**Background**

Workshops that recover and regrind rubber rollers for printing and paper machines must check each roller after grinding. The covering is soft, so a dial gauge presses into it and different operators read different values. They need a measuring machine that turns the roller on its own journals and shows its diameter and runout.

**Goals**

- Measure diameter to 0.01 mm, and runout of the face against the journals, without touching the face.
- Measure at any section of a face up to 1,100 mm long.
- Take rollers up to 90 mm in diameter on 16 mm journals, and up to 130 mm on 50 mm journals. Journals are about 40 mm long.
- Carry a roller of 30 kg.
- Complete one turn in 8 s or less on any of these journals.
- Show diameter and runout at the same time.

**Constraints**

- The roller's supports must stay put when it is pushed endways with 100 N.
- The machine runs from 220 V and draws at most 30 W.
- It fits a floor space of 2.0 x 1.1 m, cables aside, and weighs no more than 100 kg without a roller, because it is moved between bays.
- It works at 5 to 35 °C beside grinding machines. Their dust must not settle on the inner measuring parts.
- Thirty machines are needed a year.
- The maker is a small builder of workshop gauges. It has no steel moulds or press tools, and one fitter assembles and aligns each machine.

The designer's answer:

### What the rollers ask for

A 30 kg roller puts 150 N on each support. Runout is judged against the journals, so the journals must be the running surface. The supports may use up less than half of the 0.01 mm. The face can't be touched, and 1,100 mm of it has to be reached inside a 2.0 m space.

### Choosing what moves

| Question | Chosen | Weighed against | Why that loses |
|---|---|---|---|
| Gauge | laser beam swept past both edges | distance sensor on one side | a roller lifted 0.004 mm reads 0.008 mm too thick |
| What travels | the gauge, on a gantry | the roller, past a fixed gauge | 1,100 of face plus 1,100 of travel is 2,200 mm |
| Gantry drive | by hand | motor | 20 N at 0.2 m/s is 4 W, or 8 W at half efficiency, on top of 26 W |
| Bed | slotted aluminium profile | granite, 1,600 x 600 x 100 | 0.096 m³ x 2,900 kg/m³ = 278 kg |
| Roller's seat | journals in a vee of ball bearings | chuck or centres | their own error reads as runout |

The bed is 1,600 x 600 mm. A raised centre beam carries two rails for the roller supports, and two outer rails 560 mm apart carry the gantry.

Whoever lifts a roller in may step on the 3 mm deck, which alone would span 460 mm between its side ledges. Two ribs, 12 x 36 mm on edge, therefore run beneath it from end to end, over the two flat cross members. A person of 100 kg with a 30 kg roller, on one foot, bends a rib with 1,300 N x 473 mm / 4 = 154 N m, or 59 MPa. The deck then spans 99 mm from rib to ledge, where a heel 80 mm wide bends a 100 mm strip with 128 MPa; the sheet yields at 160. At 10 N m, the M6 screw that holds each end bracket to the frame presses with 8,333 N, and 8,333 x 0.17 = 1,417 N of friction bears a foot's 1,300 N at the rib's end. That is 9% to spare on an assumed friction: a wider bracket with two screws is needed.

### A sheet of light tall enough for both journals

An eight-sided mirror at 4,500 rpm gives 600 scans a second. A lens of 200 mm focal length makes the sweep parallel. It reaches 75 mm above and below a line 288 mm over the floor.

- On 16 mm journals the roller's axis lies at 264 mm, so 51 mm of light remains below it: 102 mm of diameter.
- On 50 mm journals the axis rises to 288 mm, which allows 149 mm.

The beam crosses at 2 x 471 rad/s x 0.2 m = 188 m/s, so 0.01 mm lasts 53 ns. Two extra detectors time every sweep. The scanner motor gives 5 mN m; mirror and rotor have at most 1.2 x 10⁻⁵ kg m², so run-up takes about 1 s.

Nothing screens the light from the eye, so the emitter board holds the laser at 0.9 mW. At 1.5 mW it would exceed the limit of class 2, which is 1 mW. Its signal is to be tested at that power. The diode can give 2 mW, so the board still needs a second limit that keeps it under 1 mW if one part fails.

### Keeping two heads in line

Emitter and receiver hang from one beam, so an uneven rail moves both together. Each head's middle is 268 mm from the beam's middle and the posts stand at 280 mm, so the beam hardly bends. The light travels from 160 to 1,410 mm along the bed.

A gantry of about 17 kg arriving at 0.5 m/s brings 2.1 J. Rubber buffers should take that in 9 mm with 650 N, an estimate to be tested.

### Turning the roller without disturbing it

Each support has two pins 40 mm apart, each with two 10 x 30 x 9 bearings. On 16 mm journals the vee doubles any rise of the outer rings (23 / 11.4 = 2.0). The rings are therefore selected for 0.002 mm runout, and the supports add at most 0.004 mm.

A 36 mm wheel with rubber tyres turns the rings from below, so nothing but the rings touches the journal's round surface. The gearmotor hangs on a swing arm, and a spring presses the wheel up with 17 N.

- **Force:** 17 / (2 x 0.793) = 10.7 N on each side. At a friction of 0.5, the two sides give 10.7 N of pull.
- **Motor:** 10.7 N x 18 mm = 0.19 N m before the tyres slip, against 1 N m rated.
- **Roller:** 10.7 N x 8 mm = 0.086 N m per end. A 90 mm, 30 kg roller has at most 0.061 kg m² and reaches 29 rpm in about 1.1 s.
- **Speed:** 13 rpm x 36 / 50 = 9.4 rpm on the largest journals.

### Supports that neither tip nor creep

The roller's load lies 51 mm in front of the slide blocks' middle. Without help, each support's two bushings would take 150 N x 51 mm = 7.6 N m of tilt. Brass pins in the upright plate rest on the shafts 22 mm behind the load, leaving 150 x 22 / 28.5 = 116 N of lift for the two blocks.

Each slide has a floating lock that pinches the shaft from both sides. At 0.5 N m its M6 screw presses with 417 N, and 2 x 417 x 0.17 = 142 N holds.

### Pieces for thirty machines

| Pieces | Material | Process | What it asks of the shape |
|---|---|---|---|
| Bed members, centre beam, gantry posts and beam | aluminium 6063-T6 | sawn profile | joints use slots and tapped cores |
| Upright plates, lock blocks, head angles, optical mounts | aluminium 6061-T6 | milled | flat blocks, few set-ups |
| Head housings | aluminium A356 | sand-cast, then faced | 6 mm walls, 1.5° draft |
| Optical benches | aluminium 6061-T6 | laser-cut, drilled in a jig | one flat plate |
| Deck ribs | aluminium 6061-T6 | laser-cut, then tapped | 12 mm plate, set on edge |
| Deck, tray, display covers and panels | aluminium 5052-H32 | laser-cut, some bent | constant thickness |
| Bearing pins and spacers | stainless steel 303 | turned | each pin's shank and shoulder cut in one chucking |
| Lock screws, rest pins | brass C360 | turned | soft against the shafts |
| Tyres; buffers | NBR; natural rubber | cut from tube; laser-cut | plain sections |
| Display feet | PA12 | nylon powder printing | no mould |

Milling a housing from solid would start with 280 x 230 x 71 mm, or 12 kg of aluminium, so a casting is better even at thirty a year. The display's front trims have a 3.3 mm hole through all 314 mm, which calls for an extrusion die; they must be redrawn for milling, or the die priced.

Supported 16 mm rails with open ball blocks, gearmotors, scanner motor, lenses, laser module, drag chains and power supply are bought.

### Leads that follow the slides

Each motor lead runs in its own drag chain. The chains' 28 mm radius is 11.7 times the lead's 2.4 mm. A plugged cable joins the heads under the beam. The gauge cable leaves the receiver by a plug and goes through an outer chain to the display.

Two motors and the heads take (0.4 + 0.3) A x 24 V = 16.8 W, and the logic 5 W. With a supply assumed 85% efficient, that is 26 W. A latching red button cuts motors, scanner and laser.

### Building and aligning it

1. Bolt the frame with its slot nuts inside, then fit feet, ribs, deck and centre beam.
2. Fit the rails, then the supports, which are built aside.
3. Fit chains and display post, then the gantry's carriages and posts.
4. Build each optical bench on a table, lower it into its housing, hang both heads on the beam and set the beam between the posts.
5. Feed the heads from a 24 V bench supply, set the laser to 0.9 mW with a power meter, bring the light onto the detectors with jack screws, then slide the covers on.
6. Fit the display and calibrate with a ground roller.

The covers slide out sideways, so the optics can be reset with the heads hanging. With the gantry at the stop farther from the display, a 1,100 mm roller can be lowered straight in. One fitter can lift every unit: the heaviest, the beam with its heads, is part of the 17 kg gantry.

### Check against the brief

- **0.01 mm diameter, and runout:** to be tested. The supports' share of the runout is at most 0.004 mm.
- **No contact with the face:** met.
- **1,100 mm face:** met; the light travels 1,250 mm.
- **90 and 130 mm rollers:** met; 102 and 149 mm.
- **30 kg:** met; with each support's load on the outer bearings alone, the pins bend with 35 MPa; steel 303 yields at about 240.
- **One turn in 8 s:** met; 6.4 s on 50 mm journals.
- **Both values shown:** met; two windows.
- **100 N endways:** 142 N by sum, after up to 0.2 mm of play on the lock's shoulder; to be tested, since it rests on friction.
- **220 V, 30 W:** 26 W by sum, running; to be tested. Both motors at their peak would take 26 W, and 38 W with heads and logic, which exceeds the limit and the 35 W supply. The main board therefore holds the two motors to 0.4 A in all, which still gives their rated torque: (0.7 A x 24 V + 5 W) / 0.85 = 26 W. That sum takes the scanner at its rated torque. Running up at its peak of 12 mN m, it would take 0.24 A more, or 32 W in all, so the main board must make the motors wait until it is up to speed.
- **2.0 x 1.1 m:** met; 1,745 x 975 mm over shelf and beam.
- **100 kg:** estimated at 86 kg; to be weighed. The bed has no handles, and only 50 mm beneath it, so lifting points for moving it have to be drawn.
- **Dust and 5 to 35 °C:** to be tested. Foam gaskets and bonded windows close the heads, and silicone lets the lenses grow apart from their benches. The rails have only the blocks' wipers. From 20 to 35 °C, 90 mm of steel grows 0.016 mm and rubber more, so the reading needs a correction for the roller's temperature, still to be worked out.

Weak spots, accepted unless they are called missed:

- Missed: the outer chain's moving end lies free in its tray, the gauge cable trails on the floor, and the motor leads hang just above it between bed and display, where somebody can trip. The carriage has threads for that end, but they begin 175 mm over the floor and the chain's upper run reaches only 169 mm, so a 6 mm spacer has to go between. Still to be worked out are a gauge cable rated to flex at the chain's 28 mm radius, only 4.7 times its 6 mm, and the way that the cable and motor leads take, in clips, up the display post and out under the shelf.
- The gantry has no scale, so the operator notes the section.
- Missed: there is no guard around roller or light. Each support needs a hinged cover over its turning nips, with a switch that stops the motors. Its shape has to be worked out: it must close over journals from 16 to 50 mm, leave the whole face to the light, and open far enough to lower a roller in.

To the buyer: the model that follows doesn't have the covers over the nips, the fastened chain and cables, the wider brackets at the ribs' ends, the laser's second limit, nor the lifting points. All of these protect people, and all hold up its release.

design.py (build123d, millimetres) builds the pieces and their assembly, and ends with product, the parts list, where each made piece names the folder of its shop programs. Its other words: bodies: what moves as one, the first standing still; joins: how the copies of a body hold; joints: a tree, each at 0 in the pose drawn; stops: copies that meet at the end of a range; couples: gears, screws, belts and cables; springs: their two ends; cables: drawn only; order: each copy with the way it comes from, and how far; show: about six seconds of the product at work; carries: the load of its use; yearly: how many are made in a year; spec: the ratings, loads, sizes and flows of such a product; drives: what moves each axis; tools: tool points with their payload. Part 1 of 4:

FILE: design.py
"""Roller diameter and runout measuring machine: a laser scan gauge on a hand-moved gantry over a driven roller."""

from functools import cache
from math import asin, cos, degrees, hypot, pi, radians, sin, sqrt, tan
from typing import NamedTuple

from build123d import *


PX, NX, PY, NY, PZ, NZ = (1, 0, 0), (-1, 0, 0), (0, 1, 0), (0, -1, 0), (0, 0, 1), (0, 0, -1)
BOTH = (-1, 1)
ON = (Align.CENTER, Align.CENTER, Align.MIN)
UNDER = (Align.CENTER, Align.CENTER, Align.MAX)

# ---------------------------------------------------------------- sizes

# ISO metric threads and screws
PITCH = {3: 0.5, 4: 0.7, 5: 0.8, 6: 1, 8: 1.25, 10: 0.75, 16: 1.5}  # the last two are the sockets' fine threads
CLEARANCE = {3: 3.4, 4: 4.5, 5: 5.5, 6: 6.6, 8: 9}
CAP_HEAD = {3: 5.5, 4: 7, 5: 8.5, 6: 10, 8: 13}
BUTTON_HEAD = {3: 5.7, 4: 7.6, 5: 9.5, 6: 10.5, 8: 14}
KEY = {3: 2.5, 4: 3, 5: 4, 6: 5, 8: 6}
SUNK_HEAD = 2.24  # ISO 10642 head over thread
DRILL_POINT, LEAD_IN = 118, 0.3


class Series(NamedTuple):
    """A family of slot 8 profiles: cell, lip, the slot's room, and the hollows."""
    cell: float
    lip: float
    room: float
    shoulder: float
    deep: float
    hollow: float
    wall: float


S40 = Series(cell=40, lip=4.3, room=20, shoulder=7.6, deep=12.3, hollow=12.4, wall=2.2)
S30 = Series(cell=30, lip=2.2, room=16.5, shoulder=4.5, deep=9, hollow=10, wall=1.8)
SLOT, CORE, PROFILE_R, TAPPED_WALL = 8.2, 6.8, 2, 5
CELL = S40.cell

# Bed
BED_L, BED_W, BED_H = 1600, 600, 80
FOOT_H = 50
FOOT_D, FOOT_YS = 60, (55, BED_L / 2, BED_L - 55)
BED_TOP = FOOT_H + BED_H
LOW_SLOT, HIGH_SLOT = FOOT_H + CELL / 2, BED_TOP - CELL / 2
RAIL_X = BED_W / 2 - CELL / 2
INNER_W = BED_W - 2 * CELL
DECK_T, DECK_PLAY, DECK_TOP = 3, 0.5, BED_TOP - 1
DECK_YS, DECK_SCREW_IN = (60, 553, BED_L - 553, BED_L - 60), 20
CROSS_YS = DECK_YS[1:3]  # flat cross members under the deck
ANGLE, ANGLE_T, SIDE_LEDGE_L, END_LEDGE_L, END_LEDGE_SCREW_X = 30, 4, 1510, 440, 150
BOLT_SEAT = (14.5, 13)  # the frame bolts' heads lie on the slot's floor
END_BLOCK_L = 160
GUSSET, GUSSET_T, GUSSET_TIP, GUSSET_WEB, GUSSET_SCREWS = 80, 9, 15, 6, (36, 60)
BRACKET, BRACKET_W, BRACKET_T, BRACKET_SCREW = 35, 28, 4.5, 20
END_PLATE_T, END_PLATE_XS, END_PLATE_ZS, END_SCREW_X = 8, (-70, 95), (2, 75), 60
CENTRE_X = 45  # centre rails, and the centre beam's cores
CENTRE_Y0 = CELL + END_PLATE_T
CENTRE_L, CENTRE_TOP = BED_L - 2 * CENTRE_Y0, BED_TOP + CELL
PILLARS = [(s * CENTRE_X / 2, y - CELL / 2) for s in BOTH for y in CROSS_YS]  # they carry the centre beam on the flat cross members
PILLAR_H, PILLAR_STUD, PILLAR_HOLE = BED_H - CELL, 10, 18
RIB_X, RIB_T, RIB_LOW = 125, 12, FOOT_H + CELL  # two ribs on edge lie on the flat cross members, and carry whoever steps on the deck
RIB_L, RIB_H = BED_L - 2 * (CELL + ANGLE_T + DECK_PLAY), DECK_TOP - DECK_T - RIB_LOW
LEAD_HOLE_AT, LEAD_HOLE = (76, BED_L / 2), 16  # both motor leads go down through the deck beside the centre beam
BED_CLIP_YS = (900, 1140, 1380)  # they run on in clips under the right side member
BED_EARTH = (15, BED_L - 120)  # under the right side member

# SBR16 supported rail and SBR16UU block
SHAFT_D, SHAFT_H, RAIL_W, RAIL_FLANGE, RAIL_ROWS = 16, 25, 40, 5, 30
BLOCK, BLOCK_UP, BLOCK_DOWN, BLOCK_HOLES, BUSH_D, BUSH_L, BUSH_OPEN = 45, 20, 13, (32, 30), 28, 41, 80
GANTRY_RAIL_YS = [36 + 150 * k for k in range(11)]
CENTRE_RAIL_Y0, CENTRE_RAIL_YS = 70, [120, *range(200, BED_L, 200), 1450]  # cut and drilled to order
CENTRE_RAIL_L = BED_L - 2 * CENTRE_RAIL_Y0

# Tray and drag chains
TRAY_L, TRAY_T, TRAY_W, TRAY_FLOOR, TRAY_LIP, TRAY_LEG = 1400, 2, 42, BED_TOP - 32, 17, 40
TRAY_YS = (100, 500, 900, 1300)
LINK, CHAIN_W, CHAIN_H, CHAIN_R, CHAIN_TONGUE, CHAIN_TONGUE_T, CHAIN_SCREW_X = 20, 26, 15, 28, 14, 2, 9
# Each motor's lead runs in a chain, not loose on the deck. The two chains lie in line from the deck's middle, and fold back onto their supports
INNER_CHAIN_X, INNER_LINKS, INNER_CHAIN_GAP, FOLD = 98, 39, 40, 180
CHAIN_BOSS = 5  # their moving ends have threaded inserts in a boss, which keeps the links clear of the arm
CHAIN_ARM_T, CHAIN_ARM_FOOT, CHAIN_ARM_WEB, CHAIN_ARM_R = 2, 16, 12, 1.5  # an arm on each right pad takes the moving end
CHAIN_ARM_SCREW_Y, CHAIN_ARM_EDGE = 6, 5  # it has a pair of holes for either support
OUTER_CHAIN = (BED_W / 2 + 25, 210, 57, 160)  # x, y where it curls up, straight links, degrees of curl

# Gantry
GANTRY_Y, GANTRY_RANGE = 900, (-740, 510)  # the light goes from 160 to 1410, over the whole face of a roller 1230 long
GANTRY_SHAFT_Z = BED_TOP + SHAFT_H
CARRIAGE_Z, CARRIAGE_T, CARRIAGE_L = GANTRY_SHAFT_Z + BLOCK_UP, 6, 204
CARRIAGE_TOP = CARRIAGE_Z + CARRIAGE_T
GANTRY_BLOCK_Y = 77.5
LOCK_BAR, LOCK_BAR_L, LOCK_BAR_Y, LOCK_BAR_SCREW_X, LOCK_TAB_X = 10, 34, 110, 12, 12  # the gantry's lock hangs on a bar behind the right leg
WING_X, WING_YS = 60, (45, 75)
GAUGE_CLIP_UP = 90  # on the right rear post
POST_W, POST_H = 2 * S30.cell, 274
BEAM_L, BEAM_W = 880, 2 * CELL
BEAM_TOP = CARRIAGE_TOP + POST_H
BEAM_LOW, BEAM_MID = BEAM_TOP - CELL, BEAM_TOP - CELL / 2
POST_Y, POST_OUT = BEAM_W / 2 + S30.cell / 2, BEAM_W / 2 + S30.cell
FOOT_BRACKET_X = 15.25  # between the post's slots and the block's holes
DOG_T, DOG_ROOT, DOG_TIP, DOG_L, DOG_X, DOG_SCREW_Y = 8, (80, 12), (16, 24), 74, 25, 30
BUFFER, BUFFER_SCREWS = (58, 22, 10), (25, 45)  # 60 Shore A: it takes the gantry's 2 J at 0.5 m/s in 9 mm, with 650 N
BUFFER_BUSH, BUFFER_WASHER = 14, 18  # the bush stands on both lips of the slot, and a large washer (ISO 7093) holds the rubber down

# Slide locks: a block floats on a shoulder screw, so that its thumb screw and its far jaw pinch the shaft alike and the bushings feel nothing.
# At 0.5 N m on the screw they hold 140 N.
LOCK_M, LOCK_L, LOCK_D, LOCK_H = 6, 20, 20, 8
LOCK_BLOCK_XS, LOCK_BLOCK_TOP, LOCK_BLOCK_CLIP, JAW_R, LOCK_PIVOT = (-17, 20), 22, 11, 9, (9, 15)  # from the shaft's centre, x toward the screw
SHOULDER_D, SHOULDER_L, SHOULDER_M, END_PLAY = 6.5, 10, 5, 0.1  # ISO 7379
PIVOTED_T = SHOULDER_L - 2 * END_PLAY

# Roller supports, from the middle between the shafts in the plate's motor face, with y toward the roller
SUPPORT_Z = CENTRE_TOP + SHAFT_H
TAIL_Y, HEAD_Y = 380, 1470
UPRIGHT_W, UPRIGHT_T, UPRIGHT_TOP, UPRIGHT_CLIP = 130, 10, 72, 10
NOTCH_TOP, NOTCH_LOW, NOTCH_DEEP = 29, 11, 12  # with the axial stop off, journals of 16 to 50 pass through it
ARCH_R, REST_D, REST_L = 10, 6, 8  # a brass pin in each arch rests on the shaft, and takes the roller's overhang off the bushings
PAD_L, PAD_T, PAD_SCREW_X = 46, 8, 7
SUPPORT_BLOCK_Y = BLOCK / 2 - PAD_L
PIN_X, PIN_Z, PIN_SEAT, PIN_PLAY, PIN_HEAD = 20, 58, 6, 0.02, (14, 3)
BEARING_BORE, BEARING_D, BEARING_W, SHIM_T, SPACER_L = 10, 30, 9, 0.5, 8  # 6200-2Z, sorted on a mandrel: their outer rings run true to 0.002
BEARING_YS = [UPRIGHT_T + SPACER_L + k * (BEARING_W + SHIM_T) for k in (0, 1)]
PIN_END = BEARING_YS[1] + BEARING_W
PIN_L = PIN_END - UPRIGHT_T + PIN_SEAT - 0.5
MOTOR_Z, GEARBOX_D, GEARBOX_L, MOTOR_D, MOTOR_L = 32, 32, 42, 28, 38
MOTOR_PILOT, MOTOR_CIRCLE, MOTOR_SHAFT, MOTOR_SHAFT_L, MOTOR_FLAT = 16, 26, 6, 24, 2.5
# The gearbox reaches through the plate to a swing arm. A spring under it presses the wheel on the races with 17 N, and follows the tyres as they wear.
ARM_T, ARM_W, ARM_PIVOT, ARM_BOSS, MOTOR_FLOAT = 4, 29, (28, -8), 13, 1.5
ARM_Y = UPRIGHT_T + END_PLAY
SPRING_WIRE, SPRING_D, SPRING_COILS, SPRING_FREE, SPRING_SCREW = 0.7, 4.6, 18, 32, 6  # 2.3 N/mm
SPRING_Z = SPRING_SCREW - BLOCK_DOWN
SPRING_L = MOTOR_Z - GEARBOX_D / 2 - SPRING_Z
WHEEL_D, TYRE_T, TYRE_W = 36, 6, 7  # a tyre of 50 Shore A under each row of races; the spring flattens it by 0.2
HUB_L = PIN_END - BEARING_YS[0]
ROLLER_D, ROLLER_L, ROLLER_WALL, JOURNAL_D, JOURNAL_L = 80, 970, 5, 16, 42
JOURNAL_Z = PIN_Z + sqrt(((BEARING_D + JOURNAL_D) / 2) ** 2 - PIN_X**2)
ROLLER_AT = (0, (TAIL_Y + HEAD_Y) / 2, SUPPORT_Z + JOURNAL_Z)
STOP_W, STOP_T, STOP_LOW, STOP_RAMP, STOP_SCREW_Z = 25.6, 7.5, 49, 6, 55  # a pad between the spacers; its ramp leads the journal's end in
TAIL_ROD_AT, TAIL_ROD_L, TAIL_ROD_STUD = (12, 4), 60, 8  # a rod under the motor carries the lead's clip, and meets the end plate before the blocks leave the rails
LEAD_D, GAUGE_CABLE_D, CLIP_T, CLIP_WALL, CLIP_CLEAR = 2.4, 6, 2, 1, 5.6
LEAD_R, LEAD_TURN_Y = 9, 12  # a lead's fixed bends, and how far from the chain's mouth it turns back over the arm

# Scan heads, from the middle of the window: u outward along x, y across the sheet of light, z up
HEAD_GAP, HEAD_L, HEAD_H, HEAD_T, SCAN_UP = 256, 280, 230, 78, 103
SCAN_Z = BEAM_LOW - HEAD_H + SCAN_UP  # the sweep reaches 75 up and down: rollers to 100 on journals of 16, to 145 on journals of 50
HEAD_TOP, HEAD_FACE = HEAD_H - SCAN_UP, 0.5 - BEAM_W / 2
COVER_T, GASKET_T, GASKET_GAP, COVER_SPACER = 5, 3, 2, 8  # rings at the screws keep the foam squeezed by a third
RIM = HEAD_FACE + HEAD_T - COVER_T - GASKET_GAP
WALL, CAST_DRAFT, LOBE, CAST_R = 6, 1.5, 8, 4
COVER_SCREWS = [(u, z) for u in (LOBE, HEAD_L - LOBE) for z in (LOBE - SCAN_UP, 95)]
SLIT_W, SLIT_L = 10, 164
HOOD_W, HOOD_T, HOOD_ZS, HOOD_SCREWS = 30, 10, (-87, 104), (10, 70)
GLASS_W, GLASS_L, GLASS_T = 12, 156, 2
HANGER_OUT, HANGER_DOWN, HANGER_FLANGE, HANGER_LEG, HANGER_SCREW = 30, 21, 8, 10, (10, 14.5)
HANGER_BACK, COVER_LIFT = RIM - 0.5, 1.2  # lifted off its gasket, the cover slides out past the angles and the post
TRUNK_AT, TRUNK_D, SOCKET_Z = (23, 77), 4, 42  # the head-to-head cable is plugged in at both ends, and arches under the beam
LIGHT_H, BENCH_T, BENCH_US, BENCH_ZS = 12, 6, (20, 260), (-93, 106)  # the sheet of light lies LIGHT_H over the bench
BOSS_D, BOSSES = 14, [(75, -76), (75, 96), (251, -70), (251, 60)]
LENS_U, LENS_T, LENS_INDEX, LENS_L, LENS_W, FOCUS_U = 12, 32, 1.72, 170, 24, 225  # SF10, focal length 200
LENS_PINS = [(LENS_U + LENS_T + 1.5, s * 70) for s in BOTH]
CLAMP_U, CLAMP_L, CLAMP_LEG, CLAMP_LIP, CLAMP_H, LENS_PAD_T, LENS_PAD_GAP = 40, 24, 7.5, 6, 30, 3, 2.4
POLYGON_AF, POLYGON_T, SCANNER_CIRCLE, SCANNER_PILOT = 40, 5, 38, 12
SCANNER = (FOCUS_U + POLYGON_AF / 2 * cos(radians(45)), -POLYGON_AF / 2 * sin(radians(45)))
LASER_U, LASER_Z, LASER_D, LASER_L, LASER_MOUNT = 195, 82, 12, 35, (28, 16, 24)  # set to 0.9 mW; focused 760 away, its waist behind the lens is 0.1 wide on the roller's axis
MIRROR, MIRROR_T, MIRROR_MOUNT = 14, 3, (24, 4, 20)
DETECTOR_MOUNT, DETECTOR_RELIEF, DETECTOR_SEAT = (28, 8, 44), 4, 9  # the plug's tails stay 2.2 off the metal
# Mirror and detectors stand on three jack screws for tilt and height, and swing about the screw that holds them down. All are set from the cover's side.
JACK_GAP, JACK_L, JACK_FOOT, JACKS, HOLD_DOWN_Y = 1.5, 8, (16, 6), [(-8.5, 3), (8.5, 3), (0, 12)], 6
TIMING = [(110, s * 68) for s in BOTH]
MOUNT_SCREW_X = 7.5
BOARD_T, BOARD_HOLE, BOARD_EDGE, BOARD_SPACER = 1.6, 3.2, 4, 8
HEAD_BOARD, HEAD_BOARD_AT = (96, 46), (196, -68)
DETECTOR_BOARD, DETECTOR_LIFT, DETECTOR_SCREW_X = (28, 42), 2, 9.5

# Display, from the middle of its lower front edge; x runs to its back
STAND_Y, STAND_L, SHELF, SHELF_T = 1545, 440, 400, 8
STAND_OFF = 15  # the post stands on a spacer, and the carriage passes it
STAND_X, SHELF_TOP = BED_W / 2 + STAND_OFF + CELL / 2, FOOT_H + STAND_L + SHELF_T
CASE_W, CASE_H, CASE_D, CASE_T = 330, 88, 304, 1.5
CASE_FOOT, CASE_FOOT_SEAT, CASE_FOOT_XS = (30, 14, 13), 6, (54, 276)
BUMPER_D, BUMPER_H, BUMPER_SEAT, BUMPER_X = 8, 2, 1, 9
DISPLAY = (172, 1556, SHELF_TOP + CASE_FOOT[2] + BUMPER_H - BUMPER_SEAT)
TRIM_D, TRIM_H, TRIM_LIP, TRIM_BULB, TRIM_PORT = 26, 12, 6, 14, (20, 6)
TRIM_PROUD, TRIM_OVER = 1.5, 3  # the trims reach over the covers' front edges and hold them down
HANDLE_T, HANDLE_OUT, HANDLE_TAPER, HANDLE_WINDOW = 8, 42, 6, (-10, 21, 60)
TRIM_L = CASE_W - 2 * HANDLE_T
STRIPE, SIDE_T, SIDE_TONGUE, TONGUE_SCREWS = 24, 12, (8, 54), (16, 16)
CASE_SCREW_Y, REAR_SCREW_Z, REAR_FLANGE = CASE_W / 2 - 7, 28, 26
PANEL_X, PANEL_T, PANEL_GROOVE, PANEL_PLAY = 2, 2, 3, 0.3
REAR_X = CASE_D - CASE_T - PANEL_T
WINDOW, WINDOW_YS, WINDOW_Z, FILTER_T = (110, 22), (-92, 42), 64, 2
KEY_CAP, KEY_Z, BLUE_KEYS, GREY_KEYS = 11, 28, (-48, -30, -12, 6), (32, 50, 68)
KNOB_AT, KNOB_D, KNOB_L, BUTTON_AT = (122, 36), 15, 19, (-136, 22)
PANEL_STANDOFF, PANEL_BOARD_YS, PANEL_BOARD_ZS, PANEL_BOARD_NOTCH = 14, (-148, 100), (13, 75), (-120, 38)
PANEL_BOARD_SCREWS = [(-142, 45), (-66, 28), (-21, 44), (19, 17), (86, 28), (59, 44)]
INLET_AT, INLET_CUT, SOCKETS, MOTOR_SOCKETS = (40, 44), (47, 27.5), [(135, 48), (-125, 44)], [(-90, 44), (-65, 44)]  # gauge and RS-485; tailstock and headstock
SUPPLY, SUPPLY_AT, SUPPLY_SCREW_X = (99, 82, 30), (185, 55), 27.5
MAIN_BOARD, MAIN_BOARD_AT, MAIN_STANDOFF, EARTH_AT = (130, 100), (150, -75), 8, (268, -10)
TOP_EARTH_AT, REAR_EARTHS, SHELF_EARTHS = (280, -135), [(84, 36), (106, 36)], [(170, 110), (0, 70)]  # in the top cover, in and on the rear panel, on and under the shelf
CLINCH_HOLE = 4.2

# Where the keyed plugs stand on the boards
EMITTER_PLUGS = {"trunk": (-30, 16), "low": (-15, 16), "high": (-3, 16), "laser": (12, 16), "scanner": (30, 16)}
RECEIVER_PLUGS = {"gauge": (-26, 16), "detector": (2, 16), "trunk": (28, 16)}
DETECTOR_PLUG, PANEL_PLUG = (0, 31), (-10, 44)
MAIN_PLUGS = {"supply": (-28, 42), "gauge": (57, 22), "motors": (57, -6), "port": (57, -28), "panel": (-57, 4), "knob": (-57, 28), "stop": (-57, -28)}


# ---------------------------------------------------------------- holes and places

class Holes(NamedTuple):
    """Like holes: their mouths, the way the drill goes, its diameter, and how deep that diameter reaches."""
    at: list
    way: tuple
    d: float
    depth: float
    blind: bool = False
    tap: float = 0
    thread: float = 0
    sink: float = 0
    bore: tuple = ()
    ream: bool = False


def tapped(size, at, way, depth, blind=False):
    core = round(size - PITCH[size] + 0.01, 1)
    return Holes(at, way, core, depth + 3 * PITCH[size] * blind, blind, size, depth)


def clear(size, at, way, depth, sunk=False, bore=()):
    return Holes(at, way, CLEARANCE[size], depth, sink=round(SUNK_HEAD * size, 2) * sunk, bore=bore)


def place(point, up=PZ, along=None):
    return Plane(origin=point, z_dir=up, x_dir=along).location


def drill(*groups):
    """Cuts the holes from the piece that is being built."""
    for h in groups:
        with Locations(*[place(p, h.way) for p in h.at]):
            if h.tap:
                Cylinder(h.tap / 2, h.thread, align=ON, mode=Mode.SUBTRACT)
            if h.depth > h.thread:
                Cylinder(h.d / 2, h.depth, align=ON, mode=Mode.SUBTRACT)
            if h.sink:
                Cone(h.sink / 2, h.d / 2, (h.sink - h.d) / 2, align=ON, mode=Mode.SUBTRACT)
            if h.bore:
                Cylinder(h.bore[0] / 2, h.bore[1], align=ON, mode=Mode.SUBTRACT)
            if h.blind:
                with Locations((0, 0, h.depth)):
                    Cone(h.d / 2, 0, h.d / 2 / tan(radians(DRILL_POINT / 2)), align=ON, mode=Mode.SUBTRACT)


def seats(holes, frames=(Location(),), lift=0):
    """Where the screws of these holes stand, for each copy of the piece."""
    way, sunk = Vector(holes.way), (holes.bore[1] if holes.bore else 0) - lift
    return [frame * place(Vector(p) + way * sunk, -way) for frame in frames for p in holes.at]


def within(frames, places):
    return [frame * p for frame in frames for p in places]


def grid(x, y):
    return [(i * x / 2, j * y / 2) for i in BOTH for j in BOTH]


def rectangle(x0, x1, y0, y1):
    return [(x0, y0), (x1, y0), (x1, y1), (x0, y1)]


def ring(d, count, first):
    return [(d / 2 * cos(a), d / 2 * sin(a)) for a in (radians(first + 360 * k / count) for k in range(count))]


def span(x, y, z, mode=Mode.ADD):
    """A box between two values on each axis."""
    with Locations((sum(x) / 2, sum(y) / 2, sum(z) / 2)):
        Box(abs(x[1] - x[0]), abs(y[1] - y[0]), abs(z[1] - z[0]), mode=mode)


def rod(d, z0, z1, mode=Mode.ADD):
    with Locations((0, 0, z0)):
        Cylinder(d / 2, z1 - z0, align=ON, mode=mode)


def turned(outline):
    """A round piece about z from its (radius, z) corners."""
    with BuildPart() as part:
        with BuildSketch(Plane.XZ):
            Polygon(*outline, align=None)
        revolve(axis=Axis.Z)
    return part.part


# ---------------------------------------------------------------- slotted profiles

@cache
def profile_section(series, cores, thick=None):
    """Cells in a row along x. thick: the "ends" or the "sides" have a wall that takes a thread."""
    half, end = series.cell / 2, cores[-1] + series.cell / 2
    floor = series.room / 2 - (series.deep - series.shoulder)
    slot = [(SLOT / 2, half), (SLOT / 2, half - series.lip), (series.room / 2, half - series.lip), (series.room / 2, half - series.shoulder), (floor, half - series.deep)]
    to_end, to_side = (half - (TAPPED_WALL if thick == face else series.wall) for face in ("ends", "sides"))
    with BuildSketch() as section:
        RectangleRounded(2 * end, series.cell, PROFILE_R)
        with Locations(*[Location((x, 0), turn) for x in cores for turn in (0, 180)], Location((cores[0], 0), 90), Location((cores[-1], 0), -90)):
            Polygon(*slot[::-1], *[(-x, y) for x, y in slot], align=None, mode=Mode.SUBTRACT)
        with Locations(*[(x, 0) for x in cores]):
            Circle(CORE / 2, mode=Mode.SUBTRACT)
        with Locations(*[(i * (cores[-1] + (series.hollow + to_end) / 2), j * (series.hollow + to_side) / 2) for i in BOTH for j in BOTH]):
            RectangleRounded(to_end - series.hollow, to_side - series.hollow, 1, mode=Mode.SUBTRACT)
        for a, b in zip(cores, cores[1:]):
            reach = (b - a) / 2
            web = [(reach - series.hollow, to_side), (reach - series.hollow, floor + series.hollow - half + series.deep), (reach - half + series.deep, floor)]
            side = [(x, -y) for x, y in web] + web[::-1]
            with Locations(((a + b) / 2, 0)):
                Polygon(*side, *[(-x, -y) for x, y in side], align=None, mode=Mode.SUBTRACT)
    return section.sketch


PAIR = (-CELL / 2, CELL / 2)
SIDE_SECTION = Plane(origin=(0, 0, 0), x_dir=PZ, z_dir=PY) * profile_section(S40, PAIR, "ends")
CROSS_SECTION = Plane(origin=(0, 0, 0), x_dir=PZ, z_dir=PX) * profile_section(S40, PAIR, "ends")
BEAM_SECTION = Plane.YZ * profile_section(S40, PAIR, "ends")
STAND_SECTION = Plane(origin=(0, 0, 0), x_dir=PY, z_dir=PZ) * profile_section(S40, PAIR, "ends")
CENTRE_SECTION = Plane(origin=(0, 0, 0), x_dir=PX, z_dir=PY) * profile_section(S40, (-CENTRE_X, 0, CENTRE_X), "sides")
POST_SECTION = profile_section(S30, (-S30.cell / 2, S30.cell / 2))
CORE_THREAD = 22


def profile(section, way, length, holes=()):
    with BuildPart() as part:
        extrude(section, length, dir=way)
        drill(*holes)
    return part.part


def side_member_holes(side):
    bolts = [(y, z) for y in (CELL / 2, BED_L - CELL / 2) for z in PAIR] + [(y + k, PAIR[0]) for y in CROSS_YS for k in PAIR]
    return [clear(8, [(side * CELL / 2, y, z) for y, z in bolts], (-side, 0, 0), CELL - S40.deep + 5, bore=BOLT_SEAT),
            tapped(5, [(s * RAIL_ROWS / 2, y, BED_H / 2) for y in GANTRY_RAIL_YS for s in BOTH], NZ, TAPPED_WALL),
            *[tapped(4, [(*BED_EARTH, -BED_H / 2)], PZ, TAPPED_WALL)] * (side > 0)]


def end_threads(length):
    return [tapped(8, [(x, 0, z) for z in PAIR], way, CORE_THREAD) for x, way in ((0, PX), (length, NX))]


CENTRE_BEAM_HOLES = [tapped(8, [(x, y, 0) for x in (-CENTRE_X, 0, CENTRE_X)], way, CORE_THREAD) for y, way in ((0, PY), (CENTRE_L, NY))] + [
    tapped(5, [(i * CENTRE_X + j * RAIL_ROWS / 2, y - CENTRE_Y0, CELL / 2) for y in CENTRE_RAIL_YS for i in BOTH for j in BOTH], NZ, TAPPED_WALL)]
STAND_BOLTS = [(y, z - FOOT_H) for y in PAIR for z in (LOW_SLOT, HIGH_SLOT)]
STAND_HOLES = [tapped(8, [(0, y, STAND_L) for y in PAIR], NZ, CORE_THREAD), clear(6, [(CELL / 2, y, z) for y, z in STAND_BOLTS], NX, CELL, bore=(11, BOLT_SEAT[1]))]


def make_left_side_member():
    return profile(SIDE_SECTION, PY, BED_L, side_member_holes(-1))


def make_right_side_member():
    return profile(SIDE_SECTION, PY, BED_L, side_member_holes(1))


def make_cross_member():
    return profile(CROSS_SECTION, PX, INNER_W, end_threads(INNER_W))


def make_end_block():
    return profile(CROSS_SECTION, PX, END_BLOCK_L, end_threads(END_BLOCK_L))


def make_centre_beam():
    return profile(CENTRE_SECTION, PY, CENTRE_L, CENTRE_BEAM_HOLES)


def make_gantry_post():
    return profile(POST_SECTION, PZ, POST_H)


def make_gantry_beam():
    return profile(BEAM_SECTION, PX, BEAM_L)


def make_display_post():
    return profile(STAND_SECTION, PZ, STAND_L, STAND_HOLES)


# ---------------------------------------------------------------- bed

POST_SPACER_HOLES = clear(6, [(STAND_OFF / 2, y, z) for y, z in STAND_BOLTS], NX, STAND_OFF)


def make_post_spacer():
    with BuildPart() as part:
        Box(STAND_OFF, 2 * CELL, BED_H, align=ON)
        drill(POST_SPACER_HOLES)
    return part.part


def ledge_screws(places):
    return clear(6, [(ANGLE_T, DECK_TOP - DECK_T - HIGH_SLOT, z) for z in places], NX, ANGLE_T)


DECK_BRACKET_HOLES = [tapped(4, [(DECK_SCREW_IN, 0, y - BED_L / 2) for y in DECK_YS], PY, ANGLE_T), ledge_screws([y - BED_L / 2 for y in DECK_YS])]
END_BRACKET_HOLES = ledge_screws([s * END_LEDGE_SCREW_X for s in BOTH])


def ledge(length, *holes):
    with BuildPart() as part:
        with BuildSketch():
            Polygon((0, 0), (ANGLE, 0), (ANGLE, ANGLE_T), (ANGLE_T, ANGLE_T), (ANGLE_T, ANGLE), (0, ANGLE), align=None)
        extrude(amount=length / 2, both=True)
        drill(*holes)
    return part.part


def make_deck_bracket():
    return ledge(SIDE_LEDGE_L, *DECK_BRACKET_HOLES)


def make_deck_end_bracket():
    return ledge(END_LEDGE_L, END_BRACKET_HOLES)


def chain_anchor(chain):
    x, y, links, _ = chain
    return [(x + s * CHAIN_SCREW_X, y + links * LINK + CHAIN_TONGUE / 2) for s in BOTH]


CHAIN_END_HOLES = clear(3, [(s * CHAIN_SCREW_X, CHAIN_TONGUE / 2, CHAIN_TONGUE_T) for s in BOTH], NZ, CHAIN_TONGUE_T)
DECK_HOLES = [Holes([(s * (INNER_W / 2 - DECK_SCREW_IN), y, DECK_T) for s in BOTH for y in DECK_YS], NZ, 5, DECK_T),
              tapped(3, [(INNER_CHAIN_X + x, BED_L / 2 + y, DECK_T) for x, y in grid(2 * CHAIN_SCREW_X, INNER_CHAIN_GAP - CHAIN_TONGUE)], NZ, DECK_T),
              Holes([(*p, DECK_T) for p in PILLARS], NZ, PILLAR_HOLE, DECK_T), Holes([(*LEAD_HOLE_AT, DECK_T)], NZ, LEAD_HOLE, DECK_T)]


def make_deck():
    with BuildPart() as part:
        with BuildSketch(), Locations((0, BED_L / 2)):
            RectangleRounded(INNER_W - 2 * DECK_PLAY, BED_L - 2 * (CELL + DECK_PLAY), 2)
        extrude(amount=DECK_T)
        drill(*DECK_HOLES)
    return part.part


RIB_THREADS = tapped(6, [(0, s * (BED_L / 2 - CELL - BRACKET_SCREW), 0) for s in BOTH], PZ, 12, blind=True)


def make_deck_rib():
    """From the middle of its lower edge; its ends are notched for the end ledges."""
    with BuildPart() as part:
        Box(RIB_T, RIB_L, RIB_H, align=ON)
        for s in BOTH:
            span((-RIB_T / 2, RIB_T / 2), (s * (RIB_L / 2 - ANGLE + ANGLE_T), s * RIB_L / 2), (RIB_H - ANGLE_T - DECK_PLAY, RIB_H), Mode.SUBTRACT)
        drill(RIB_THREADS)
    return part.part


def end_plate_holes(side):
    """side: the way along y in which the centre beam lies."""
    return [clear(8, [(x, 0, CELL / 2) for x in (-CENTRE_X, 0, CENTRE_X)], (0, side, 0), END_PLATE_T, sunk=True),
            clear(6, [(x, side * END_PLATE_T, BED_H - CELL / 2) for x in (-END_SCREW_X, 0, END_SCREW_X)], (0, -side, 0), END_PLATE_T)]


def end_plate(side):
    with BuildPart() as part:
        span(END_PLATE_XS, (0, side * END_PLATE_T), END_PLATE_ZS)
        fillet(part.edges().filter_by(Axis.Y), 2)
        drill(*end_plate_holes(side))
    return part.part


def make_near_end_plate():
    return end_plate(1)


def make_far_end_plate():
    return end_plate(-1)


TRAY_HOLES = [clear(6, [(TRAY_T, y, LOW_SLOT - TRAY_FLOOR) for y in TRAY_YS], NX, TRAY_T),
              clear(3, [(x - BED_W / 2, y, 0) for x, y in chain_anchor(OUTER_CHAIN)], NZ, TRAY_T)]


def make_chain_tray():
    with BuildPart() as part:
        with BuildSketch(Plane.XZ):
            with BuildLine():
                FilletPolyline((TRAY_T / 2, -TRAY_LEG), (TRAY_T / 2, -TRAY_T / 2), (TRAY_W - TRAY_T / 2, -TRAY_T / 2), (TRAY_W - TRAY_T / 2, TRAY_LIP), radius=1.5 * TRAY_T)
            trace(line_width=TRAY_T)
        extrude(amount=TRAY_L, dir=PY)
        drill(*TRAY_HOLES)
    return part.part


# ---------------------------------------------------------------- gantry

BLOCK_GRID = grid(*BLOCK_HOLES)
CARRIAGE_HOLES = [clear(5, [(i * BLOCK_HOLES[0] / 2, j * (GANTRY_BLOCK_Y - BLOCK_HOLES[1] / 2), CARRIAGE_T) for i in BOTH for j in BOTH], NZ, CARRIAGE_T, sunk=True),
                  clear(5, [(i * BLOCK_HOLES[0] / 2, j * (GANTRY_BLOCK_Y + BLOCK_HOLES[1] / 2), CARRIAGE_T) for i in BOTH for j in BOTH], NZ, CARRIAGE_T),
                  clear(4, [(DOG_X, s * DOG_SCREW_Y, CARRIAGE_T) for s in BOTH], NZ, CARRIAGE_T),
                  clear(4, [(s * LOCK_BAR_SCREW_X - LOCK_PIVOT[0], LOCK_BAR_Y, CARRIAGE_T) for s in BOTH], NZ, CARRIAGE_T),
                  tapped(3, [(OUTER_CHAIN[0] - RAIL_X + s * CHAIN_SCREW_X, WING_YS[1] - CHAIN_TONGUE / 2, CARRIAGE_T) for s in BOTH], NZ, CARRIAGE_T)]


def make_carriage_plate():
    with BuildPart() as part:
        with BuildSketch() as plan:
            Rectangle(POST_W, CARRIAGE_L)
            Polygon(*rectangle(-POST_W / 2, LOCK_TAB_X, 0, LOCK_BAR_Y + LOCK_BAR / 2), align=None)
            Polygon(*rectangle(0, WING_X, *WING_YS), align=None)
            fillet([v for v in plan.vertices() if v.Y > 0 and v.X > 0 and (v.Y < CARRIAGE_L / 2 - 1 or v.X < POST_W / 2 - 1)], 6)
        extrude(amount=CARRIAGE_T)
        drill(*CARRIAGE_HOLES)
    return part.part


DOG_HOLES = [tapped(4, [(s * DOG_SCREW_Y, 0, DOG_T / 2) for s in BOTH], NY, 11, blind=True)]


def make_stop_dog():
    """It lies with x along the rail and y up."""
    half = [(DOG_ROOT[0] / 2, 0), (DOG_ROOT[0] / 2, -DOG_ROOT[1]), (DOG_TIP[0] / 2, DOG_TIP[1] - DOG_L), (DOG_TIP[0] / 2, -DOG_L)]
    with BuildPart() as part:
        with BuildSketch() as side:
            Polygon(*half[::-1], *[(-x, y) for x, y in half], align=None)
            fillet([v for v in side.vertices() if v.Y < 0], 2)
        extrude(amount=DOG_T)
        drill(*DOG_HOLES)
    return part.part


BUFFER_HOLES = Holes([(x, 0, BUFFER[2]) for x in BUFFER_SCREWS], NZ, BUFFER_BUSH, BUFFER[2])


def make_buffer():
    """The dog strikes its end at x = 0."""
    with BuildPart() as part:
        Box(*BUFFER, align=(Align.MIN, Align.CENTER, Align.MIN))
        drill(BUFFER_HOLES)
    return part.part


LOCK_BAR_HOLES = [tapped(SHOULDER_M, [(0, LOCK_BAR / 2, 0)], NY, LOCK_BAR), tapped(4, [(s * LOCK_BAR_SCREW_X, 0, LOCK_BAR / 2) for s in BOTH], NZ, LOCK_BAR)]


def make_lock_bar():
    with BuildPart() as part:
        Box(LOCK_BAR_L, LOCK_BAR, LOCK_BAR)
        drill(*LOCK_BAR_HOLES)
    return part.part


def arches(radius, *centres):
    """Cuts arches that open downward from the sketch that is being built."""
    with Locations(*[(x, z - BLOCK_DOWN) for x, z in centres]):
        SlotCenterToCenter(2 * BLOCK_DOWN, 2 * radius, rotation=90, mode=Mode.SUBTRACT)


JAW_OFF = JAW_R - SHAFT_D / 2  # the far jaw lies on the shaft
LOCK_BLOCK_HOLES = [Holes([(LOCK_PIVOT[0], PIVOTED_T / 2, LOCK_PIVOT[1])], NY, SHOULDER_D, PIVOTED_T, ream=True),
                    tapped(LOCK_M, [(LOCK_BLOCK_XS[1], 0, 0)], NX, LOCK_BLOCK_XS[1] - JAW_OFF - JAW_R + 1)]


def make_lock_block():
    far, near = LOCK_BLOCK_XS
    with BuildPart() as part:
        with BuildSketch(Plane.XZ):
            Polygon((far, -BLOCK_DOWN), (near, -BLOCK_DOWN), (near, LOCK_BLOCK_TOP), (far + LOCK_BLOCK_CLIP, LOCK_BLOCK_TOP), (far, LOCK_BLOCK_TOP - LOCK_BLOCK_CLIP), align=None)
            arches(JAW_R, (JAW_OFF, JAW_OFF))
        extrude(amount=PIVOTED_T / 2, both=True)
        drill(*LOCK_BLOCK_HOLES)
    return part.part


LOCK_R, LOCK_NECK, LOCK_THREAD = LOCK_M / 2, 2.3, LOCK_L - 2.5
LOCK_OUTLINE = [(0, 0), (LOCK_R - 0.8, 0), (LOCK_R, 0.8), (LOCK_R, LOCK_THREAD), (LOCK_NECK, LOCK_THREAD), (LOCK_NECK, LOCK_L), (LOCK_D / 2 - 0.5, LOCK_L), (LOCK_D / 2, LOCK_L + 0.5),
                (LOCK_D / 2, LOCK_L + LOCK_H - 0.5), (LOCK_D / 2 - 0.5, LOCK_L + LOCK_H), (0, LOCK_L + LOCK_H)]


def make_lock_screw():
    """An M6 thumb screw with a knurled head; the brass tip spares the shaft."""
    return turned(LOCK_OUTLINE)


# ---------------------------------------------------------------- roller supports

PAD_Z = BLOCK_UP + PAD_T / 2
PIN_SEATS = [(s * PIN_X, UPRIGHT_T, PIN_Z) for s in BOTH]
UPRIGHT_HOLES = [clear(4, [(x, 0, z) for x, _, z in PIN_SEATS], PY, UPRIGHT_T),
                 clear(4, [(i * CENTRE_X + j * PAD_SCREW_X, UPRIGHT_T, PAD_Z) for i in BOTH for j in BOTH], NY, UPRIGHT_T, bore=(7.5, 4)),
                 tapped(SHOULDER_M, [(ARM_PIVOT[0], UPRIGHT_T, MOTOR_Z + ARM_PIVOT[1])], NY, UPRIGHT_T),
                 tapped(SHOULDER_M, [(s * (CENTRE_X + LOCK_PIVOT[0]), UPRIGHT_T, LOCK_PIVOT[1]) for s in BOTH], NY, UPRIGHT_T),
                 tapped(5, [(TAIL_ROD_AT[0], 0, TAIL_ROD_AT[1])], PY, UPRIGHT_T),
                 tapped(3, [(0, UPRIGHT_T, STOP_SCREW_Z)], NY, UPRIGHT_T)]
SPRING_BORE = tapped(6, [(0, UPRIGHT_T / 2, -BLOCK_DOWN)], PZ, SPRING_SCREW + 2)._replace(depth=SPRING_SCREW + SPRING_L)
REST_SEATS = Holes([(s * CENTRE_X, UPRIGHT_T / 2, SHAFT_D / 2) for s in BOTH], PZ, REST_D, REST_L)


def make_upright_plate():
    half = [(UPRIGHT_W / 2, -BLOCK_DOWN), (UPRIGHT_W / 2, UPRIGHT_TOP - UPRIGHT_CLIP), (UPRIGHT_W / 2 - UPRIGHT_CLIP, UPRIGHT_TOP), (NOTCH_TOP / 2, UPRIGHT_TOP), (NOTCH_LOW / 2, UPRIGHT_TOP - NOTCH_DEEP)]
    with BuildPart() as part:
        with BuildSketch(Plane.XZ) as face:
            Polygon(*half, *[(-x, z) for x, z in half[::-1]], align=None)
            fillet([v for v in face.vertices() if abs(v.X) < NOTCH_LOW], 6)
            arches(ARCH_R, *[(s * CENTRE_X, 0) for s in BOTH])
            with Locations((0, MOTOR_Z)):
                Circle(GEARBOX_D / 2 + MOTOR_FLOAT, mode=Mode.SUBTRACT)
        extrude(amount=UPRIGHT_T, dir=PY)
        with Locations(*[place(p, NY) for p in PIN_SEATS]):
            rod(BEARING_BORE, 0, PIN_SEAT, Mode.SUBTRACT)
            Cone(BEARING_BORE / 2 + LEAD_IN, BEARING_BORE / 2, LEAD_IN, align=ON, mode=Mode.SUBTRACT)
        drill(*UPRIGHT_HOLES, SPRING_BORE, REST_SEATS)
    return part.part


REST_R = REST_D / 2 - 0.02  # with room for the glue
REST_OUTLINE = [(0, 0), (REST_R - LEAD_IN, 0), (REST_R, LEAD_IN), (REST_R, REST_L - LEAD_IN), (REST_R - LEAD_IN, REST_L), (0, REST_L)]


def make_rest_pin():
    return turned(REST_OUTLINE)


ARM_STEP_X = ARM_PIVOT[0] - ARM_BOSS / 2
ARM_HOLES = [clear(3, [(x, ARM_T, z) for x, z in ring(MOTOR_CIRCLE, 4, 45)], NY, ARM_T, sunk=True), Holes([(0, ARM_T, 0)], NY, MOTOR_PILOT, ARM_T, ream=True),
             Holes([(ARM_PIVOT[0], PIVOTED_T, ARM_PIVOT[1])], NY, SHOULDER_D, PIVOTED_T, ream=True)]


def make_swing_arm():
    """From the middle of the gearbox's face."""
    half, (end, shoulder) = ARM_W / 2, (v + ARM_BOSS / 2 for v in ARM_PIVOT)
    with BuildPart() as part:
        with BuildSketch(Plane.XZ) as face:
            Polygon((-half, -half), (end, -half), (end, shoulder), (half, half), (-half, half), align=None)
            fillet(face.vertices(), 5)
        extrude(amount=PIVOTED_T, dir=PY)
        span((-half, ARM_STEP_X), (ARM_T, PIVOTED_T), (-half, half), Mode.SUBTRACT)
        drill(*ARM_HOLES)
    return part.part


def make_wheel_spring():
    with BuildPart() as part:
        rod(SPRING_D, 0, SPRING_L)
        Hole(SPRING_D / 2 - SPRING_WIRE)
    return part.part


PAD_HOLES = [clear(5, [(x, SUPPORT_BLOCK_Y + y, PAD_T) for x, y in BLOCK_GRID], NZ, PAD_T),
             tapped(4, [(s * PAD_SCREW_X, 0, PAD_T / 2) for s in BOTH], NY, 11, blind=True)]


def make_pad():
    with BuildPart() as part:
        Box(BLOCK, PAD_L, PAD_T, align=(Align.CENTER, Align.MAX, Align.MIN))
        drill(*PAD_HOLES)
    return part.part


CHAIN_ARM_X, CHAIN_ARM_Z = CENTRE_X + BLOCK_HOLES[0] / 2, SUPPORT_Z + BLOCK_UP + PAD_T
CHAIN_ARM_DROP = CHAIN_ARM_Z - (DECK_TOP + 2 * CHAIN_R + CHAIN_H + CHAIN_BOSS)
CHAIN_ARM_L, CHAIN_ARM_W = INNER_CHAIN_X - CHAIN_ARM_X + CHAIN_SCREW_X + CHAIN_ARM_EDGE, 2 * CHAIN_ARM_SCREW_Y + CHAIN_TONGUE
CHAIN_ARM_HOLES = [clear(5, [(0, s * BLOCK_HOLES[1] / 2, CHAIN_ARM_T) for s in BOTH], NZ, CHAIN_ARM_T),
                   clear(3, [(INNER_CHAIN_X - CHAIN_ARM_X + x, y, CHAIN_ARM_T - CHAIN_ARM_DROP) for x, y in grid(2 * CHAIN_SCREW_X, 2 * CHAIN_ARM_SCREW_Y)], NZ, CHAIN_ARM_T)]


def chain_arm_plan(reach):
    """The foot, and so much of the strip that leaves it."""
    with BuildSketch() as plan:
        Rectangle(CHAIN_ARM_FOOT, BLOCK)
        Rectangle(reach, CHAIN_ARM_W, align=(Align.MIN, Align.CENTER))
        fillet([v for v in plan.vertices() if v.X < reach - 1], CHAIN_ARM_R)
    return plan.sketch


def make_chain_arm():
    """From the pad's top, between its two outer screws; it steps down to the chain's moving end."""
    mid, web = CHAIN_ARM_T / 2, CHAIN_ARM_WEB + CHAIN_ARM_T / 2
    with BuildPart() as part:
        with BuildSketch(Plane.XZ):
            with BuildLine():
                FilletPolyline((0, mid), (web, mid), (web, mid - CHAIN_ARM_DROP), (CHAIN_ARM_L, mid - CHAIN_ARM_DROP), radius=1.5 * CHAIN_ARM_T)
            trace(line_width=CHAIN_ARM_T)
        extrude(amount=CHAIN_ARM_W / 2, both=True)
        extrude(chain_arm_plan(CHAIN_ARM_WEB - CHAIN_ARM_T), CHAIN_ARM_T)
        drill(*CHAIN_ARM_HOLES)
    return part.part


PIN_R = (BEARING_BORE - PIN_PLAY) / 2  # g6
PIN_OUTLINE = [(0, 0), (PIN_R - 0.5, 0), (PIN_R, 0.5), (PIN_R, PIN_L), (PIN_HEAD[0] / 2, PIN_L), (PIN_HEAD[0] / 2, PIN_L + PIN_HEAD[1] - 0.5), (PIN_HEAD[0] / 2 - 0.5, PIN_L + PIN_HEAD[1]), (0, PIN_L + PIN_HEAD[1])]
PIN_HOLE = tapped(4, [(0, 0, 0)], PZ, 10, blind=True)


def make_bearing_pin():
    with BuildPart() as part:
        add(turned(PIN_OUTLINE))
        drill(PIN_HOLE)
    return part.part


SPACER_BORE = 10.1


def make_bearing_spacer():
    with BuildPart() as part:
        rod(PIN_HEAD[0], 0, SPACER_L)
        Hole(SPACER_BORE / 2)
    return part.part


RIM_R = WHEEL_D / 2 - TYRE_T - 0.03  # with room for the glue

HUB_OUTLINE = [(0, 0), (RIM_R - 0.5, 0), (RIM_R, 0.5), (RIM_R, HUB_L - 0.5), (RIM_R - 0.5, HUB_L), (0, HUB_L)]
HUB_HOLES = [Holes([(0, 0, 0)], PZ, MOTOR_SHAFT, HUB_L, ream=True), tapped(4, [(RIM_R, 0, HUB_L / 2)], NX, RIM_R - 1)]


def make_wheel_hub():
    with BuildPart() as part:
        add(turned(HUB_OUTLINE))
        drill(*HUB_HOLES)
    return part.part


def make_wheel_tyre():
    with BuildPart() as part:
        rod(WHEEL_D, 0, TYRE_W)
        Hole(WHEEL_D / 2 - TYRE_T)
    return part.part


AXIAL_STOP_HOLE = clear(3, [(0, STOP_T, STOP_SCREW_Z)], NY, STOP_T, sunk=True)
AXIAL_STOP_SECTION = [(0, STOP_LOW), (STOP_T, STOP_LOW), (STOP_T, UPRIGHT_TOP), (STOP_T - STOP_RAMP, UPRIGHT_TOP + STOP_RAMP), (0, UPRIGHT_TOP + STOP_RAMP)]


def make_axial_stop():
    with BuildPart() as part:
        with BuildSketch(Plane.YZ):
            Polygon(*AXIAL_STOP_SECTION, align=None)
        extrude(amount=STOP_W / 2, both=True)
        drill(AXIAL_STOP_HOLE)
    return part.part


# ---------------------------------------------------------------- scan heads (side -1: emitter, on the left; side 1: receiver)

FLOOR, BENCH_LOW = HEAD_FACE + WALL, -LIGHT_H - BENCH_T
HEAD_MID = (HEAD_L / 2, HEAD_H / 2 - SCAN_UP)


def head_room(side):
    """The opening in the rim, with a lobe at each cover screw."""
    with BuildSketch() as room:
        with Locations((side * HEAD_MID[0], HEAD_MID[1])):
            Rectangle(HEAD_L - 2 * WALL, HEAD_H - 2 * WALL)
        with Locations(*[(side * (u - LOBE if u < HEAD_MID[0] else u + LOBE), z) for u, z in COVER_SCREWS]):
            Rectangle(4 * LOBE, 2 * LOBE, mode=Mode.SUBTRACT)
        fillet(room.vertices(), CAST_R)
    return room.sketch


def head_core(side, stock=0):
    """What the sand leaves hollow: drafted from the rim, less the bench's bosses."""
    with BuildPart() as core:
        opening = Plane.XZ.offset(-RIM) * head_room(side)
        extrude(opening, RIM - FLOOR, taper=CAST_DRAFT)
        fillet(core.faces().sort_by(Axis.Y)[0].edges(), 2)
        if stock:
            extrude(opening, -stock)
        with Locations(*[place((side * u, FLOOR, z), PY) for u, z in BOSSES]):
            Cone(BOSS_D / 2, BOSS_D / 2 - (BENCH_LOW + stock - FLOOR) * tan(radians(2)), BENCH_LOW + stock - FLOOR, align=ON, mode=Mode.SUBTRACT)
        fillet([e for e in core.edges().filter_by(GeomType.CIRCLE) if abs(e.radius - BOSS_D / 2) < 0.01 and e.is_closed], 3)
    return core.part


def housing_holes(side):
    inward, wall = (side, 0, 0), WALL + 2
    hangers = lambda u: [(side * u, s * HANGER_SCREW[0], HEAD_TOP - HANGER_SCREW[1]) for s in BOTH]
    holes = [tapped(4, [(side * u, RIM, z) for u, z in COVER_SCREWS], NY, 10, blind=True),
             tapped(4, [(side * u, BENCH_LOW, z) for u, z in BOSSES], NY, 11, blind=True),
             tapped(3, [(0, y, z) for y, z in grid(2 * HOOD_SCREWS[0], 2 * HOOD_SCREWS[1])], inward, wall),
             tapped(5, hangers(0), inward, wall),
             tapped(5, hangers(HEAD_L), (-side, 0, 0), wall),
             tapped(10, [(0, *TRUNK_AT)], inward, wall)]
    return holes + [tapped(16, [(HEAD_L, 0, SOCKET_Z)], NX, wall)] * (side > 0)


def housing(side):
    with BuildPart() as part:
        span((0, side * HEAD_L), (HEAD_FACE, RIM), (-SCAN_UP, HEAD_TOP))
        add(head_core(side), mode=Mode.SUBTRACT)
        with BuildSketch(Plane.YZ):
            SlotOverall(SLIT_L, SLIT_W, rotation=90)
        extrude(amount=side * (WALL + 2), mode=Mode.SUBTRACT)
        drill(*housing_holes(side))
    return part.part


def make_emitter_housing():
    return housing(-1)


def make_receiver_housing():
    return housing(1)


def head_sheet(thickness, hole, opening=False):
    with BuildPart() as part:
        with BuildSketch():
            with Locations(HEAD_MID):
                RectangleRounded(HEAD_L, HEAD_H, 1)
            if opening:
                add(head_room(1), mode=Mode.SUBTRACT)
            with Locations(*COVER_SCREWS):
                Circle(hole / 2, mode=Mode.SUBTRACT)
        extrude(amount=thickness)
    return part.part


def make_head_cover():
    return head_sheet(COVER_T, COVER_T)


def make_head_gasket():
    return head_sheet(GASKET_T, COVER_SPACER - 0.4, opening=True)


HOOD_HOLES = [clear(3, [(x, y, HOOD_T) for x, y in grid(2 * HOOD_SCREWS[0], 2 * HOOD_SCREWS[1])], NZ, HOOD_T, bore=(6, 3.5))]
GLASS_SEAT = (GLASS_L + GLASS_W + 2, GLASS_W + 0.4, GLASS_T + 0.2)


def make_hood():
    with BuildPart() as part:
        span((-HOOD_W / 2, HOOD_W / 2), HOOD_ZS, (0, HOOD_T))
        with BuildSketch():
            SlotOverall(GLASS_L - 1, SLIT_W - 2, rotation=90)
        extrude(amount=HOOD_T, mode=Mode.SUBTRACT)
        with BuildSketch():
            SlotOverall(*GLASS_SEAT[:2], rotation=90)
        extrude(amount=GLASS_SEAT[2], mode=Mode.SUBTRACT)
        drill(*HOOD_HOLES)
    return part.part


HANGER_HOLES = [clear(6, [((HANGER_OUT + HANGER_LEG) / 2, y, -HANGER_FLANGE) for y in PAIR], PZ, HANGER_FLANGE),
                clear(5, [(HANGER_LEG, s * HANGER_SCREW[0], -HANGER_SCREW[1]) for s in BOTH], NX, HANGER_LEG)]


def head_angle(side):
    """side: the end of a head at which it stands."""
    across = (side * HEAD_FACE, side * HANGER_BACK)
    with BuildPart() as part:
        span((0, HANGER_OUT), across, (-HANGER_DOWN, 0))
        span((HANGER_LEG, HANGER_OUT), across, (-HANGER_DOWN, -HANGER_FLANGE), Mode.SUBTRACT)
        drill(*HANGER_HOLES)
    return part.part


def make_left_head_angle():
    return head_angle(-1)


def make_right_head_angle():
    return head_angle(1)


# The bench lies with u along x and the height along y. Each mount: where it stands, and how it is turned from facing -y.
DETECTOR_BACK = DETECTOR_MOUNT[1] + BOARD_T + 1
MIRROR_BACK = (MIRROR_MOUNT[1] + MIRROR_T) * cos(radians(45))
CLAMP_MOUNTS = [(CLAMP_U, s * (LENS_L / 2 + 0.5 + CLAMP_LEG / 2), 90 - 90 * s) for s in BOTH]
LASER_STAND, MIRROR_STAND = (LASER_U, LASER_Z, 90), (FOCUS_U + MIRROR_BACK, LASER_Z + MIRROR_BACK, -45)
TIMING_MOUNTS, FOCUS_MOUNT = [(u - DETECTOR_BACK, z, 90) for u, z in TIMING], (FOCUS_U + DETECTOR_BACK, 0, -90)
HEAD_BOARD_GRID = grid(HEAD_BOARD[0] - 2 * BOARD_EDGE, HEAD_BOARD[1] - 2 * BOARD_EDGE)
LASER_SCREW_X = 10.5


def mount_screws(mounts, x=MOUNT_SCREW_X):
    return [(u + s * x * cos(radians(turn)), z + s * x * sin(radians(turn))) for u, z, turn in mounts for s in BOTH]


def bench_holes(side):
    """Seen from the cover, u runs along +x on the emitter's bench and along -x on the receiver's."""
    top = lambda points, z=0: [(-side * u, v, z) for u, v in points]
    mounts = mount_screws(CLAMP_MOUNTS) + mount_screws([LASER_STAND] * (side < 0), LASER_SCREW_X)
    held_down = [(u - HOLD_DOWN_Y * sin(radians(turn)), z + HOLD_DOWN_Y * cos(radians(turn))) for u, z, turn in ([FOCUS_MOUNT] if side > 0 else [MIRROR_STAND, *TIMING_MOUNTS])]
    holes = [clear(4, top(BOSSES), NZ, BENCH_T), clear(3, top(mounts, -BENCH_T), PZ, BENCH_T),
             tapped(3, top([(HEAD_BOARD_AT[0] + u, HEAD_BOARD_AT[1] + z) for u, z in HEAD_BOARD_GRID]), NZ, BENCH_T),
             Holes(top(LENS_PINS), NZ, 3, BENCH_T), tapped(3, top(held_down), NZ, BENCH_T)]
    scanner = [tapped(3, top([(SCANNER[0] + u, SCANNER[1] + z) for u, z in ring(SCANNER_CIRCLE, 3, 180)]), NZ, BENCH_T), Holes(top([SCANNER]), NZ, SCANNER_PILOT, BENCH_T, ream=True)]
    return holes + scanner * (side < 0)


def bench(side):
    with BuildPart() as part:
        span([-side * u for u in BENCH_US], BENCH_ZS, (-BENCH_T, 0))
        fillet(part.edges().filter_by(Axis.Z), 3)
        drill(*bench_holes(side))
    return part.part


def make_emitter_bench():
    return bench(-1)


def make_receiver_bench():
    return bench(1)


def foot_threads(x=MOUNT_SCREW_X):
    return tapped(3, [(s * x, 0, 0) for s in BOTH], PZ, 7, blind=True)


def make_lens_clamp():
    with BuildPart() as part:
        Box(CLAMP_L, CLAMP_LEG, CLAMP_H, align=ON)
        span((-CLAMP_L / 2, CLAMP_L / 2), (-CLAMP_LEG / 2 - CLAMP_LIP, 0), (LENS_W + LENS_PAD_GAP, CLAMP_H))
        drill(foot_threads())
    return part.part


LENS_PAD = (14, 5)


def make_lens_pad():
    with BuildPart() as part:
        Box(*LENS_PAD, LENS_PAD_T, align=ON)
    return part.part


LASER_MOUNT_HOLES = [foot_threads(LASER_SCREW_X), Holes([(0, -LASER_MOUNT[1] / 2, LIGHT_H)], PY, LASER_D, LASER_MOUNT[1], ream=True),
                     tapped(3, [(0, 0, LASER_MOUNT[2])], NZ, LASER_MOUNT[2] - LIGHT_H - LASER_D / 2 + 0.5)]


def make_laser_mount():
    with BuildPart() as part:
        Box(*LASER_MOUNT, align=ON)
        drill(*LASER_MOUNT_HOLES)
    return part.part


JACK_FOOT_TOP = JACK_GAP + JACK_FOOT[1]
JACK_HOLES = [tapped(3, [(x, y, JACK_FOOT_TOP) for x, y in JACKS], NZ, JACK_FOOT[1]), clear(3, [(0, HOLD_DOWN_Y, JACK_FOOT_TOP)], NZ, JACK_FOOT[1])]


def jacked_angle(wide, thick, high):
    """An upright before y = 0 and a foot behind it, over the bench at z = 0."""
    span((-wide / 2, wide / 2), (-thick, 0), (JACK_GAP, high))
    span((-wide / 2, wide / 2), (0, JACK_FOOT[0]), (JACK_GAP, JACK_FOOT_TOP))
    drill(*JACK_HOLES)


def make_mirror_mount():
    with BuildPart() as part:
        jacked_angle(*MIRROR_MOUNT)
    return part.part


DETECTOR_SCREW_Z = DETECTOR_MOUNT[2] - DETECTOR_SEAT / 2
DETECTOR_THREADS = tapped(3, [(s * DETECTOR_SCREW_X, -DETECTOR_MOUNT[1], DETECTOR_SCREW_Z) for s in BOTH], PY, DETECTOR_MOUNT[1])


def make_detector_mount():
    w, t, h = DETECTOR_MOUNT
    with BuildPart() as part:
        jacked_angle(w, t, h)
        span((-w / 2, w / 2), (-t, DETECTOR_RELIEF - t), (0, h - DETECTOR_SEAT), Mode.SUBTRACT)
        drill(DETECTOR_THREADS)
    return part.part
